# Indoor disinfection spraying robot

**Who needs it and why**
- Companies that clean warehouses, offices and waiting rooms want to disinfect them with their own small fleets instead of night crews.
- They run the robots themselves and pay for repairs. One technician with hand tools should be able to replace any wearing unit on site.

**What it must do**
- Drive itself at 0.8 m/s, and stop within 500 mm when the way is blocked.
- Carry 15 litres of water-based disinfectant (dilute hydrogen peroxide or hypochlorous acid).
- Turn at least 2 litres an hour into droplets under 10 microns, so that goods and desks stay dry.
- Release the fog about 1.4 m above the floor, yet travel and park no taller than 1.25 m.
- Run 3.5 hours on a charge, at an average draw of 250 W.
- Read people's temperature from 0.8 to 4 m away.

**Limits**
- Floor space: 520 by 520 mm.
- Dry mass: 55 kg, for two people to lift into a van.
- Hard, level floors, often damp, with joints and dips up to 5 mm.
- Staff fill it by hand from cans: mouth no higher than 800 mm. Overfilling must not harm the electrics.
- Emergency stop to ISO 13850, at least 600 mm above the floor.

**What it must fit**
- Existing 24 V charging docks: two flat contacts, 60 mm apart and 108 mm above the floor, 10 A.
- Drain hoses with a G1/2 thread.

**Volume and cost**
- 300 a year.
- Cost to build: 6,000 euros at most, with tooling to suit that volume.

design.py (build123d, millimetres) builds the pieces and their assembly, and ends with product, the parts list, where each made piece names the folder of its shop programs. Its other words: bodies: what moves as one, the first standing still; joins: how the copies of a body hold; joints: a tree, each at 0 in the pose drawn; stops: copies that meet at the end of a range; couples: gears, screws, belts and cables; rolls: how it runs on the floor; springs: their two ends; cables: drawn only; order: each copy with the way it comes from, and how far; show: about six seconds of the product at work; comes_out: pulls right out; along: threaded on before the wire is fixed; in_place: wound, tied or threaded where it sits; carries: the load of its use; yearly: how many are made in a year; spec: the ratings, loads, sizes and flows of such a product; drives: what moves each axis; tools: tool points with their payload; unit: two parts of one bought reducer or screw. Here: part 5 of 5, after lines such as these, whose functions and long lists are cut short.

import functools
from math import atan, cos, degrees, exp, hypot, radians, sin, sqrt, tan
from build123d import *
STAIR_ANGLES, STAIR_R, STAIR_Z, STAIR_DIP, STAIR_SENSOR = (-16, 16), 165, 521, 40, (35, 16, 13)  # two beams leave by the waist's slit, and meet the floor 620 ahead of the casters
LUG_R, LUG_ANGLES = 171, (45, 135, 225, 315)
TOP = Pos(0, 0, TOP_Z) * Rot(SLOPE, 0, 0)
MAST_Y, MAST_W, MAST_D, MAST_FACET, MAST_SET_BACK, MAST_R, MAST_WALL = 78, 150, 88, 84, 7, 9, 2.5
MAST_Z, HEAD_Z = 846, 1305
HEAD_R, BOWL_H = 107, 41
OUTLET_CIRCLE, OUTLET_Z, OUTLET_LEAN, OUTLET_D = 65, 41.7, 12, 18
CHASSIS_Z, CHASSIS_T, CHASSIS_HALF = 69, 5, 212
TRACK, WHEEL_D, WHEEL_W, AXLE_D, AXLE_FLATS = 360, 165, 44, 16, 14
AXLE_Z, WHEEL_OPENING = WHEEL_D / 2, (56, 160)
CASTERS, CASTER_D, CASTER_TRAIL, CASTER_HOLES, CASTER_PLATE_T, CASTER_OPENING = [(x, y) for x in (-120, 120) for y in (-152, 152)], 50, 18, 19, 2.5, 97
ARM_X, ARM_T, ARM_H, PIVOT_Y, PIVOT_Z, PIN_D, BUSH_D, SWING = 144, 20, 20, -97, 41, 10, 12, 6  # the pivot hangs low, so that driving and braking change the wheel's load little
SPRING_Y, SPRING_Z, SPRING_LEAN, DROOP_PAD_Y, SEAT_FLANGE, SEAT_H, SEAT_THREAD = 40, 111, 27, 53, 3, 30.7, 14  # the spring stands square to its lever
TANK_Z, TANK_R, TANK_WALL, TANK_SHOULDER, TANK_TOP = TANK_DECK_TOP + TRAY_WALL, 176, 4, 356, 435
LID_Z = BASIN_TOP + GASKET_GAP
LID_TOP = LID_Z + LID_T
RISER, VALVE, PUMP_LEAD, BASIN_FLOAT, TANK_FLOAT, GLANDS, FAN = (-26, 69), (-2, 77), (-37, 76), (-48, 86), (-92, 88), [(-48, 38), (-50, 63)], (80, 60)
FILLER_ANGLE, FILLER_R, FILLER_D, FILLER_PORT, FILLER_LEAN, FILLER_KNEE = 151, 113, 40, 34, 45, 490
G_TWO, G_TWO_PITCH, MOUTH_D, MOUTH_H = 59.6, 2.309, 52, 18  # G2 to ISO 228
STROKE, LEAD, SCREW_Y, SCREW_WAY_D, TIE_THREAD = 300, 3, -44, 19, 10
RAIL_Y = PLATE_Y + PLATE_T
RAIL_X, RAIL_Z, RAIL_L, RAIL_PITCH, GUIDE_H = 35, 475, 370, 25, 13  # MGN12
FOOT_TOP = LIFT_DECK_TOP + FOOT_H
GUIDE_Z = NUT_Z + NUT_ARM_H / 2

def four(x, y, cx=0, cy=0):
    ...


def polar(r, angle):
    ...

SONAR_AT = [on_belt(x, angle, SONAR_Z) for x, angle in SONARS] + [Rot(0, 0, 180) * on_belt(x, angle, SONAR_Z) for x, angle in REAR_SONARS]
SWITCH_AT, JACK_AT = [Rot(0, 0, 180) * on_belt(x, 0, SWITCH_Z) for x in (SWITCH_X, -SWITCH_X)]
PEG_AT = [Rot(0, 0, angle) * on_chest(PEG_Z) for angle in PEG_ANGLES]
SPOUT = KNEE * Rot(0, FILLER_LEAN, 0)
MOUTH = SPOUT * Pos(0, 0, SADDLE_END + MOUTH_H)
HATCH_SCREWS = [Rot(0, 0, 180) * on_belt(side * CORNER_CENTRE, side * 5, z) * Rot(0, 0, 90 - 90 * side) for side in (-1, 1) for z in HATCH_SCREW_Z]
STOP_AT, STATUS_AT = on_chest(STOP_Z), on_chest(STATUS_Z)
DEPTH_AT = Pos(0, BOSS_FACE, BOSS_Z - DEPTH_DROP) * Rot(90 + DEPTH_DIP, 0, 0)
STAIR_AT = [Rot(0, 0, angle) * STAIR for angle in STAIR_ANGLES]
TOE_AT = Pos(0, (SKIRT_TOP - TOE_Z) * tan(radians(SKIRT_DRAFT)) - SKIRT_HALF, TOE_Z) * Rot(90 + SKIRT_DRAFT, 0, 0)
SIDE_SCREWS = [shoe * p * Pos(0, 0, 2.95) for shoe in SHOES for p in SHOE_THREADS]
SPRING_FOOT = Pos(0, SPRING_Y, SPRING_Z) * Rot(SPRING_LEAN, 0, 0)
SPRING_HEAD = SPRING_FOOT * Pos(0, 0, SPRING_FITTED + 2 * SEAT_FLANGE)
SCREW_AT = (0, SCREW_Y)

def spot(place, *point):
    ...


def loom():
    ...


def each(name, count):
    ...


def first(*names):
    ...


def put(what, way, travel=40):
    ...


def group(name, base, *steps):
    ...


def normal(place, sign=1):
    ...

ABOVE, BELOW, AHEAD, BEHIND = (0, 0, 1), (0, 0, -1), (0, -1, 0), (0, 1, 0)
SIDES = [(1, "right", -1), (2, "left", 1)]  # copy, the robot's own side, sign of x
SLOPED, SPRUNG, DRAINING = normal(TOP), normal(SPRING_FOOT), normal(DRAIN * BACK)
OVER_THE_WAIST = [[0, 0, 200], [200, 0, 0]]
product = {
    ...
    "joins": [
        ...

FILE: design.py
        ["Coupling-1", "Lead screw-1", "clamp"], ["Coupling-1", "Lift rotor-1", "clamp"],  # by the coupling's own two screws
        ["Drain spigot-1", "Tank-1", "weld"],  # spin weld
        ["Overflow pipe-1", "Tank-1", "weld"],  # hot-air weld
        ["Overflow valve-1", "Overflow pipe-1", "press"], ["Pump-1", "Riser-1", "press"],  # the valve's cuff is stretched on; the pump's collet lets go when it is pushed back
        *[[copy, "Filler hose-1", "press"] for copy in first("Filler pipe", "Filler neck")], *[[clip, "Filler hose-1", "clamp"] for clip in each("Hose clip", 2)],
        *[[copy, "Drain hose-1", "press"] for copy in first("Drain spigot", "Drain valve")], *[[clip, "Drain hose-1", "clamp"] for clip in each("Drain clip", 2)],
        ["Filler sieve-1", "Filler neck-1", "rests"], ["Screen plug-1", "Screen socket-1", "press"],
        *[[copy, "Backplate-1", "press"] for copy in each("Lift dowel", 8)],  # m6 in H7
        *[[copy, "Upper shell-1", "press"] for copy in each("Band peg", 3)],
        *[[f"Pivot bush-{k + more}", f"Wheel arm-{k}", "press"] for k in (1, 2) for more in (0, 2)],  # sold oversize for an H7 bore, drawn as fitted
        *[[f"Cleat insert-{k}", f"Hatch cleat-{k}", "press"] for k in range(1, 5)], *[[copy, "Drain trough-1", "press"] for copy in each("Trough insert", 2)],  # knurled, and melted in
        # Standoffs and nuts are clinched
        *[[copy, f"{host}-1", "press"] for name, count, host in (
            ("Chassis standoff", 8, "Chassis"), ("Wall standoff", 8, "Splash wall"), ("Clinch nut", 6, "Splash wall")) for copy in each(name, count)],
        *[[post, "Drip tray-1", "glue"] for post in each("Upper post", 4)],  # a bead of sealant round each
        # Solvent cement on PVC and ABS; acrylic tape or adhesive under pads, lugs, trims, windows, sensors and lights
        *[[f"Battery pad-{k + more}", f"Battery strap-{k}", "glue"] for k in (1, 2) for more in (0, 2)],
        *[[f"Post sleeve-{k}", f"Upper post-{k}", "glue"] for k in range(1, 5)], ["Sonar-11", "Service hatch-1", "glue"],
        *[[f"Stair sensor-{k}", f"Stair holder-{k}", "glue"] for k in (1, 2)],
        *[[copy, f"{host}-1", "glue"] for name, count, host in (
            ("Droop pad", 2, "Chassis"), ("Basin boss", 2, "Basin"), ("Lid pad", 2, "Lift deck"), ("Lift deck edging", 3, "Lift deck"), ("Shell lug", 4, "Lower shell"),
            ("Sonar", 10, "Sensor belt"), ("Hatch cleat", 4, "Sensor belt"), ("Cliff sensor", 4, "Skirt"), ("Stair holder", 2, "Waist band")) for copy in each(name, count)],
        *[[f"{name}-1", f"{host}-1", "glue"] for host, names in {
            "Tank lid": ("Filler pipe", "Baffle"), "Tube socket": ("Access cover", "Outer tube"), "Outer tube": ("Tube guide",), "Filler saddle": ("Lower shell", "Filler neck"),
            "Riser": ("Pump plate", "Riser plug"), "Light ring": ("Ring seal",), "Air duct": ("Duct seal",), "Waist band": ("Waist seal",), "Service hatch": ("Dock sensor",),
            "Funnel": ("Outlet cap", "Inner tube"), "Drip tray": ("Ring strip", "Scupper", "Drip sleeve"), "Skirt": ("Window bezel", "Window bar", "Toe sensor"), "Sensor belt": ("Light ring",),
            "Lower shell": ("Upper trim", "Light bar", "Lower trim", "Bar strip", "Vent membrane"), "Upper trim": ("Depth camera",), "Band tape": ("Waist band", "Upper shell"),
            "Upper shell": ("Shoulder", "Front panel", "Status window", "Status lamp"), "Shoulder": ("Deck",), "Collar": ("Wiper",),
            "Screen bezel": ("Display", "Screen seal"), "Display": ("Display face",), "Camera pod": ("Pod face", "Pod lamp", "Pod seal")}.items() for name in names],
    ],
    "joints": [
        {"name": "lift", "type": "slide", "on": "frame", "moves": "mast", "at": [RAIL_X, RAIL_Y + 5, GUIDE_Z], "axis": ABOVE, "range": [-STROKE, 0]},
        {"name": "lead screw", "type": "hinge", "on": "frame", "moves": "lead screw", "at": [*SCREW_AT, FOOT_TOP - 7], "axis": ABOVE},
        *[{"name": f"{side} suspension", "type": "hinge", "on": "frame", "moves": f"{side} arm", "at": [s * ARM_X, PIVOT_Y, PIVOT_Z], "axis": [1, 0, 0], "range": [-SWING, SWING]} for _, side, s in SIDES],
        *[{"name": f"{side} wheel", "type": "hinge", "on": f"{side} arm", "moves": f"{side} wheel", "at": [s * TRACK / 2, 0, AXLE_Z], "axis": [1, 0, 0]} for _, side, s in SIDES],
        *[{"name": f"caster {k}", "type": "hinge", "on": "frame", "moves": f"caster {k}", "at": [x, y, CHASSIS_Z - 8], "axis": ABOVE} for k, (x, y) in enumerate(CASTERS, 1)],
        *[{"name": f"caster wheel {k}", "type": "hinge", "on": f"caster {k}", "moves": f"caster wheel {k}", "at": [x, y + CASTER_TRAIL, CASTER_D / 2], "axis": [1, 0, 0]} for k, (x, y) in enumerate(CASTERS, 1)],
        {"name": "fan", "type": "hinge", "on": "frame", "moves": "fan", "at": [*FAN, LID_TOP + 10], "axis": ABOVE},
        {"name": "filler cap", "type": "screw", "on": "frame", "moves": "filler cap", "at": spot(MOUTH, 0, 0, 0), "axis": normal(MOUTH), "pitch": G_TWO_PITCH, "range": [0, 1980], "comes_out": True},
    ],
    "stops": [
        {"joint": "lift", "at": -STROKE, "between": ["Nut arm-1", "Lift buffer-1"]},
        {"joint": "lift", "at": 0, "between": ["Nut arm-1", "Lift buffer-2"]},
        *[{"joint": f"{side} suspension", "at": SWING, "between": [f"Spring seat-{k}", f"Spring seat-{k + 2}"]} for k, side, _ in SIDES],
        *[{"joint": f"{side} suspension", "at": -SWING, "between": [f"Wheel arm-{k}", f"Droop pad-{k}"]} for k, side, _ in SIDES],
    ],
    "couples": [{"follows": "lead screw", "drive": "lift", "ratio": -360 / LEAD, "between": ["Lead screw-1", "Lead nut-1"], "unit": True}],
    # The wheel driver ramps at 0.5 m/s2, and stops at 0.9, which needs a friction of 0.26 with the tank full: from 0.8 m/s, 0.89 s and 436 mm with 0.1 s of delay.
    # The stair sensors give 620 of warning. Backing and turning on the spot, where only the floor sensors in the skirt watch, it keeps to 0.1 m/s and 60 degrees a second.
    "drives": [
        *[{"joint": f"{side} wheel", "by": [f"Hub stator-{k}", f"Hub rotor-{k}"], "rated": 5, "peak": 12, "speed": 558} for k, side, _ in SIDES],  # 93 rpm: 0.8 m/s
        {"joint": "lift", "by": ["Lift motor-1", "Lift rotor-1"], "rated": 150, "peak": 300, "speed": 20},  # 400 rpm; the screw locks itself
        {"joint": "fan", "by": ["Fan frame-1", "Fan rotor-1"], "rated": 0.006, "peak": 0.01, "speed": 24000},
    ],
    "tools": [{"on": "Tank-1", "at": [0, 0, (TANK_Z + TANK_SHOULDER) / 2], "payload_kg": 15}],  # filled to the overflow
    "springs": [{"copy": f"Wheel spring-{k}", "from": ["frame", spot(SPRING_HEAD, s * ARM_X, 0, -SEAT_FLANGE)], "to": [f"{side} arm", spot(SPRING_FOOT, s * ARM_X, 0, SEAT_FLANGE)]} for k, side, s in SIDES],
    "rolls": {"along": AHEAD, "wheels": [[f"{side} wheel", f"Tyre-{k}"] for k, side, _ in SIDES] + [[f"caster wheel {k}", f"Caster wheel-{k}"] for k in range(1, 5)]},
    # Rails, all fused on the power board. Battery 24 V 40 Ah with its own 50 A fuse; dock contacts and jack charge it at 10 A through ideal diodes and a 15 A fuse.
    #   30 A fuse -> wheel relay, and beside it the precharge relay and resistor: wheel driver 12.5 A, 30 A peak; brake board 40 mA (1 A fuse).
    #   Second relay -> lift driver 2 A (3 A fuse), and mist converter 8.3 A at most (15 A fuse), which gives the mist board a steady 24 V 7 A; pump, valve and fan have a 1 A fuse there.
    #   5 A fuse -> main switch: both converters, and through the stop button's first NC contact a self-holding relay, which feeds the coils of the other three.
    #   A stop cuts lift and mist at once. The second contact takes 5 V off the wheel driver's quick-stop input; a capacitor holds the wheel relay for 1.4 s or more while the wheels brake.
    #   Whenever the driver is without supply (stop, switch-off, battery trip), the brake board shorts both motors: the robot can be pushed away, but only creeps on a ramp.
    #   Releasing the knob starts nothing: the control board, which reads the button and both relays, sets the latch again only on the screen's reset key.
    #   12 V 3 A: computer, which feeds the display, and by USB the scanner, depth camera and head camera with its lamp; it drives both speakers.
    #   5 V 2 A: control board, which feeds the eleven sonars, the four floor, two stair, toe and dock sensors (RS-485), the bumper's loop, both limit sensors, ring strip, bar strip and status lamp.
    # Hub motors with their Hall sensors and encoders: wheel driver. Lift motor and encoder: lift driver. Both take orders from the control board.
    # Atomizer, pump, return valve and fan: low-side switches on the mist board; the basin float cuts the atomizer in hardware.
    "cables": loom(),
    # Service. Drained, on its side, skirt off: wheels, casters, wheel driver, battery. Rear hatch off, on 150 of slack: fuses, power board.
    #   Belt off: drain, converter, brake board.
    #   Screen lifted and unplugged, its shoes off, the upper shell slides 330 up the raised mast on its slack leads: boards, scanner, lift, fan.
    #   Fan off and access cover slid up: the atomizer, then the plate with pump and return valve, come out through the hand hole, and basin and tank are rinsed.
    #   The filler's sieve lifts out from under the cap.
    # All that goes on from below is fitted while the chassis is still bare and can be turned over.
    "order": [
        {"put": ["Chassis-1"]},
        put(each("Chassis standoff", 8), BELOW), put(each("Chassis edging", 2), ABOVE),
        put(each("Clevis", 2), BELOW), put(each("Clevis screw", 4) + each("Droop pad", 2) + each("Bumper switch", 4), ABOVE), put(each("Bumper screw", 8), ABOVE),
        *[put([f"Caster {part}-{k}" for part in ("plate", "fork", "wheel")], BELOW) for k in range(1, 5)],
        put(each("Caster screw", 16), BELOW, 70),
        put(first("Battery plate", "Wheel driver"), BELOW, 80), put(each("Battery screw", 4) + each("Driver screw", 4), BELOW, 80),
        *[step for k, side, s in SIDES for step in (
            group(f"{side} arm", f"Wheel arm-{k}", put(f"Pivot bush-{k}", (s, 0, 0)), put(f"Pivot bush-{k + 2}", (-s, 0, 0)), put(f"Arm seat screw-{k}", SPRUNG), put(f"Spring seat-{k}", SPRUNG)),
            {"put": [f"@{side} arm"], "path": [[0, 30, 0], [0, 0, 120]]}, put(f"Pivot pin-{k}", (s, 0, 0), 70), put(f"Pin clip-{k}", (0, 0, s), 18),
            put([f"Hub stator-{k}", f"Hub rotor-{k}", f"Tyre-{k}"], BELOW, 170), put(f"Axle cap-{k}", BELOW, 90), put([f"Axle screw-{2 * k - 1}", f"Axle screw-{2 * k}"], BELOW, 100))],
        put(each("Skirt spacer", 8), BELOW), put(each("Skirt mount", 8), BELOW),
        put(each("Lower post", 4), ABOVE), put(each("Chassis post screw", 4), BELOW, 70),
        group("skirt", "Skirt-1", put(each("Cliff sensor", 4), ABOVE, 60), put("Toe sensor-1", normal(TOE_AT, -1)), put("Window bezel-1", normal(TOE_AT)), put("Window bar-1", AHEAD)),
        put("@skirt", BELOW, 90), put(each("Skirt screw", 8), BELOW), put("Battery-1", ABOVE, 120),
        *[step for k in (1, 2) for step in (
            group(f"strap {k}", f"Battery strap-{k}", put([f"Battery pad-{k}", f"Battery pad-{k + 2}"], BELOW, 120)), put(f"@strap {k}", ABOVE, 120))],
        put(each("Strap screw", 4), ABOVE, 120), put(first("Power board", "Brake board", "Mist converter"), ABOVE, 120),
        put(each("Power board screw", 4) + each("Brake board screw", 4) + each("Converter screw", 2), ABOVE), put(each("Wheel spring", 2), SPRUNG),
        *[step for k in (1, 2) for step in (
            group(f"perch {k}", f"Spring seat-{k + 2}", put(f"Spring perch-{k}", SPRUNG), put(f"Perch screw-{k}", SPRUNG)), put(f"@perch {k}", SPRUNG))],
        group("tank deck", "Tank deck-1", put(each("Tank deck edging", 3), ABOVE), put(each("Upper post", 4), ABOVE), put(each("Upper post screw", 4), BELOW)),
        put("@tank deck", ABOVE, 180), put(each("Tank deck screw", 4) + each("Deck seat screw", 4), ABOVE),
        group("tray", "Drip tray-1", {"put": ["Ring strip-1"], "in_place": "wound"}, put(first("Scupper", "Drip sleeve"), BELOW)),
        put("@tray", ABOVE, 450), put(each("Post sleeve", 4), ABOVE, 170),
        group("pump", "Pump plate-1", put("Return valve-1", ABOVE), put("Valve nut-1", BELOW), put("Riser-1", BELOW, 100), put("Riser plug-1", ABOVE), put("Pump-1", BELOW)),
        group("basin", "Basin-1", put(["Atomizer screw-1", *each("Basin boss", 2)], BELOW), put("@pump", ABOVE, 240), put(["Stud nut-1", *each("Pump plate screw", 2)], ABOVE, 120),
              *[put(copy, ABOVE, 120) for copy in first("Atomizer", "Atomizer nut")]),
        group("lid", "Tank lid-1", put(first("Baffle", "Tank float"), BELOW), put("Filler pipe-1", ABOVE)),
        group("access cover", "Access cover-1", put("Basin float-1", BELOW), put(each("Cable gland", 2), ABOVE), put("Tube socket-1", ABOVE),
              put("Outer tube-1", ABOVE, 60), put("Tube guide-1", ABOVE, 60), put("Tube seal-1", ABOVE)),
        group("tank", "Tank-1", put("Drain spigot-1", BELOW), put("Overflow pipe-1", BELOW, 260), put("Overflow valve-1", BELOW),
              *[{"put": [f"Nut bar-{k}"], "path": [[0, 0, -6], [-x, -y, 0], [0, 0, 40]]} for k, (x, y) in enumerate(four(20, 20), 1)],
              put(each("Nut bar screw", 4), ABOVE), put("Tank gasket-1", ABOVE), put("@basin", ABOVE, 260),
              put("Tank gasket-2", ABOVE), put("@lid", ABOVE, 260), put(each("Lid washer", 8), ABOVE), put(each("Lid screw", 8), ABOVE),
              put("Access gasket-1", ABOVE), put("@access cover", ABOVE, 110), put(each("Access screw", 4), ABOVE)),
        put("@tank", ABOVE, 320),
        group("drain hose", "Drain hose-1", put("Drain clip-1", ABOVE), put("Drain clip-2", DRAINING)),
        group("drain", "Drain trough-1", put([*each("Trough insert", 2), "Drain nut-1"], ABOVE, 60), put("@drain hose", ABOVE, 60), put("Drain valve-1", DRAINING, 60)),
        {"put": ["@drain"], "path": [[0, 0, -24], [130 * c for c in DRAINING]]}, put(each("Trough screw", 2), ABOVE),
        group("lift deck", "Lift deck-1", put(each("Lid pad", 2), BELOW), put(["Motor grommet-1", *each("Scanner spacer", 4), *each("Lift deck edging", 3), *each("Speaker", 2)], ABOVE),
              put("Scanner-1", ABOVE), put(each("Scanner screw", 4), BELOW), put(each("Speaker screw", 4), ABOVE)),
        put("@lift deck", ABOVE, 520), put(each("Lift deck screw", 4), ABOVE),
        group("hose", "Filler hose-1", put("Hose clip-1", BELOW), put("Hose clip-2", normal(SPOUT))), put("@hose", ABOVE),
        group("motor", first("Lift motor", "Lift rotor"), put("Coupling-1", ABOVE), put(each("Motor spacer", 4), ABOVE)),
        group("steady", "Screw steady-1", put(["Bearing outer-3", "Bearing inner-3"], ABOVE), put("Bearing cover-2", ABOVE), put(each("Cover screw", 4), ABOVE), put("Lift buffer-2", BELOW)),
        group("backplate", "Backplate-1", put(each("Lift dowel", 8), AHEAD), put(each("Limit switch", 2) + each("Top bracket", 2), AHEAD),
              put(each("Limit screw", 2) + each("Bracket screw", 4), AHEAD, 110), put("Lead clip-1", BEHIND), put("Clip screw-1", BEHIND)),
        group("lift", "Lift foot-1", *[put([f"Bearing outer-{k}", f"Bearing inner-{k}"], ABOVE) for k in (1, 2)], put(first("Bearing cover", "Lift buffer"), ABOVE),
              put(first("Lead screw", "Lead nut"), ABOVE), put("Screw lock nut-1", BELOW), put("@motor", BELOW), put(each("Motor screw", 4), ABOVE),
              put("Nut arm-1", ABOVE, 60), put(each("Nut screw", 2), ABOVE, 60), put("@steady", ABOVE), put(each("Lift rib", 2), ABOVE), put(each("Rib foot screw", 2), BELOW),
              put("@backplate", BEHIND), put(each("Foot tie screw", 4) + each("Steady screw", 2) + each("Rib screw", 8), BEHIND),
              *[put([f"Rail-{k}", f"Rail block-{k}"], BEHIND) for k in (1, 2)], put(each("Rail screw", 12), BEHIND),
              put("Carriage-1", BEHIND), put(each("Block screw", 8) + each("Carriage screw", 2), BEHIND, 130),
              put("Mast shelf-1", ABOVE), put(each("Shelf screw", 4), ABOVE), put("Mast grommet-1", ABOVE), put("Mast-1", ABOVE), put(each("Mast screw", 4), BELOW, 70)),
        put("@lift", ABOVE, 580), put(each("Foot screw", 4), ABOVE), put(each("Wall spacer", 4), AHEAD),
        group("wall", "Splash wall-1", put(each("Wall standoff", 8) + each("Clinch nut", 6), BEHIND)),
        {"put": ["@wall"], "path": [[0, 0, 58], [0, -150, 0]]}, put(each("Wall foot screw", 2), ABOVE), put(each("Wall screw", 4), AHEAD),
        put(first("Computer", "Lift driver", "Control board", "Mist board"), AHEAD), put(each("Unit screw", 6) + each("Board screw", 8), AHEAD),
        *[group(f"cleat {k}", f"Hatch cleat-{k}", put(f"Cleat insert-{k}", normal(p))) for k, p in enumerate(HATCH_SCREWS, 1)],
        group("belt", "Sensor belt-1", *[put(f"Sonar-{k}", normal(p, -1)) for k, p in enumerate(SONAR_AT[:-1], 1)],
              *[put(f"@cleat {k}", normal(p, -1)) for k, p in enumerate(HATCH_SCREWS, 1)], put("Light ring-1", ABOVE), put("Ring seal-1", ABOVE)),
        put("@belt", ABOVE, 1240), put(each("Belt screw", 8), ABOVE),
        group("hatch", "Service hatch-1", put(each("Charge contact", 2) + first("Main switch", "Charge jack"), normal(JACK_AT)),
              *[put(each(name, 2), normal(JACK_AT, -1)) for name in ("Panel nut", "Contact washer", "Contact back nut", "Contact lug", "Lug washer", "Contact nut")],
              put(["Dock sensor-1", "Sonar-11"], normal(JACK_AT, -1))),
        put("@hatch", normal(JACK_AT)), *[put(f"Hatch screw-{k}", normal(p)) for k, p in enumerate(HATCH_SCREWS, 1)],
        group("lower shell", "Lower shell-1", *[put(f"Shell lug-{k}", (*polar(-1, angle), 0)) for k, angle in enumerate(LUG_ANGLES, 1)],
              put("Upper trim-1", AHEAD), put("Light bar-1", AHEAD), put("Lower trim-1", AHEAD), put("Bar strip-1", BEHIND), put("Depth camera-1", normal(DEPTH_AT, -1)),
              put("Vent membrane-1", AHEAD), put("Filler saddle-1", (*polar(1, FILLER_ANGLE), 0))),
        put("@lower shell", ABOVE, 1100), put(each("Lug screw", 4), ABOVE), put("Filler neck-1", normal(SPOUT), 110), put("Filler sieve-1", normal(SPOUT), 110), put("Filler cap-1", normal(SPOUT)),
        group("duct", "Air duct-1", {"put": ["Duct seal-1"], "in_place": "wound"}),
        {"put": first("Fan frame", "Fan rotor"), "path": OVER_THE_WAIST}, {"put": ["@duct"], "path": [[0, -10, 0], [0, 0, 180], [0, 200, 0]]}, {"put": each("Fan screw", 4), "path": OVER_THE_WAIST},
        group("deck", "Collar-1", put("Wiper-1", BELOW, 60), put("Deck-1", normal(TOP, -1)), put(each("Collar screw", 4), normal(TOP, -1)),
              put("Screen socket-1", SLOPED), put("Socket nut-1", normal(TOP, -1))),
        group("band", "Waist band-1", {"put": ["Band tape-1", "Waist seal-1"], "in_place": "wound"},
              *[put(f"Stair holder-{k}", (*polar(1, 90 + angle), 0)) for k, angle in enumerate(STAIR_ANGLES, 1)], *[put(f"Stair sensor-{k}", normal(p, -1)) for k, p in enumerate(STAIR_AT, 1)]),
        group("upper shell", "Upper shell-1", put("@band", BELOW, 170), *[put(f"Band peg-{k}", normal(p)) for k, p in enumerate(PEG_AT, 1)], put("Shoulder-1", SLOPED), put("@deck", SLOPED),
              put("Front panel-1", AHEAD), put("Status window-1", AHEAD), put("Status lamp-1", normal(STATUS_AT, -1)),
              put(first("Stop switch", "Stop knob"), normal(STOP_AT), 50), put("Panel nut-3", normal(STOP_AT, -1))),
        put("@upper shell", ABOVE, 820),
        put(each("Screen shoe", 2), SLOPED), put(each("Shoe screw", 4), SLOPED), put("Screen plug-1", SLOPED),
        group("screen", "Screen back-1", put("Screen seal-1", SLOPED), put("Screen bezel-1", SLOPED), put(each("Bezel screw", 6), normal(TOP, -1)), put(first("Display", "Display face"), SLOPED)),
        put("@screen", SLOPED), *[put(f"Stand screw-{k}", normal(p), 80) for k, p in enumerate(SIDE_SCREWS, 1)],
        group("pod", "Camera pod-1", put("Pod face-1", AHEAD), put(first("Head camera", "Pod lamp"), BEHIND, 90), put(each("Camera screw", 2), BEHIND), put("Pod seal-1", BEHIND)),
        put("Head bowl-1", ABOVE), put(each("Bowl washer", 4), ABOVE, 60), put(each("Bowl screw", 4), ABOVE, 60),
        group("cap", "Outlet cap-1", put("Funnel-1", BELOW), put("Inner tube-1", BELOW)),
        put("@cap", ABOVE, 520), put(each("Cap screw", 3), BELOW, 70), put("@pod", AHEAD, 90), put(each("Pod screw", 2), BELOW, 50),
    ],
    "show": [
        {"move": {"lift": -STROKE}, "seconds": 1.2},
        {"light": True, "seconds": 0.3},
        {"move": {"roll": 600}, "seconds": 1.6},
        {"move": {"lift": 0}, "seconds": 1.4},
        {"move": {"roll": 1000, "fan": 3600}, "seconds": 1.6},
    ],
    "carries": [{"on": ["Tank-1"], "newtons": 150}],
    "spec": {
        "size": [None, None, 1400],
        "grams": 53000,
        "volts": 24, "watts": 250, "run_hours": 3.5,
        "mates": [["Drain valve-1", "G1/2"]],
        "work": [{"drive": "lift", "by": "motor", "out": "lift", "travel": STROKE, "newtons": 60, "rated": 150}],  # the mast's weight and the seals' drag
        "flows": [
            {"of": "air", "in": [FAN[0] + 15, FAN[1] + 15, LID_Z + 5], "out": [0, MAST_Y - OUTLET_CIRCLE, HEAD_Z + BOWL_H + OUTLET_Z + 3], "bore": 12},
        ],
    },
}
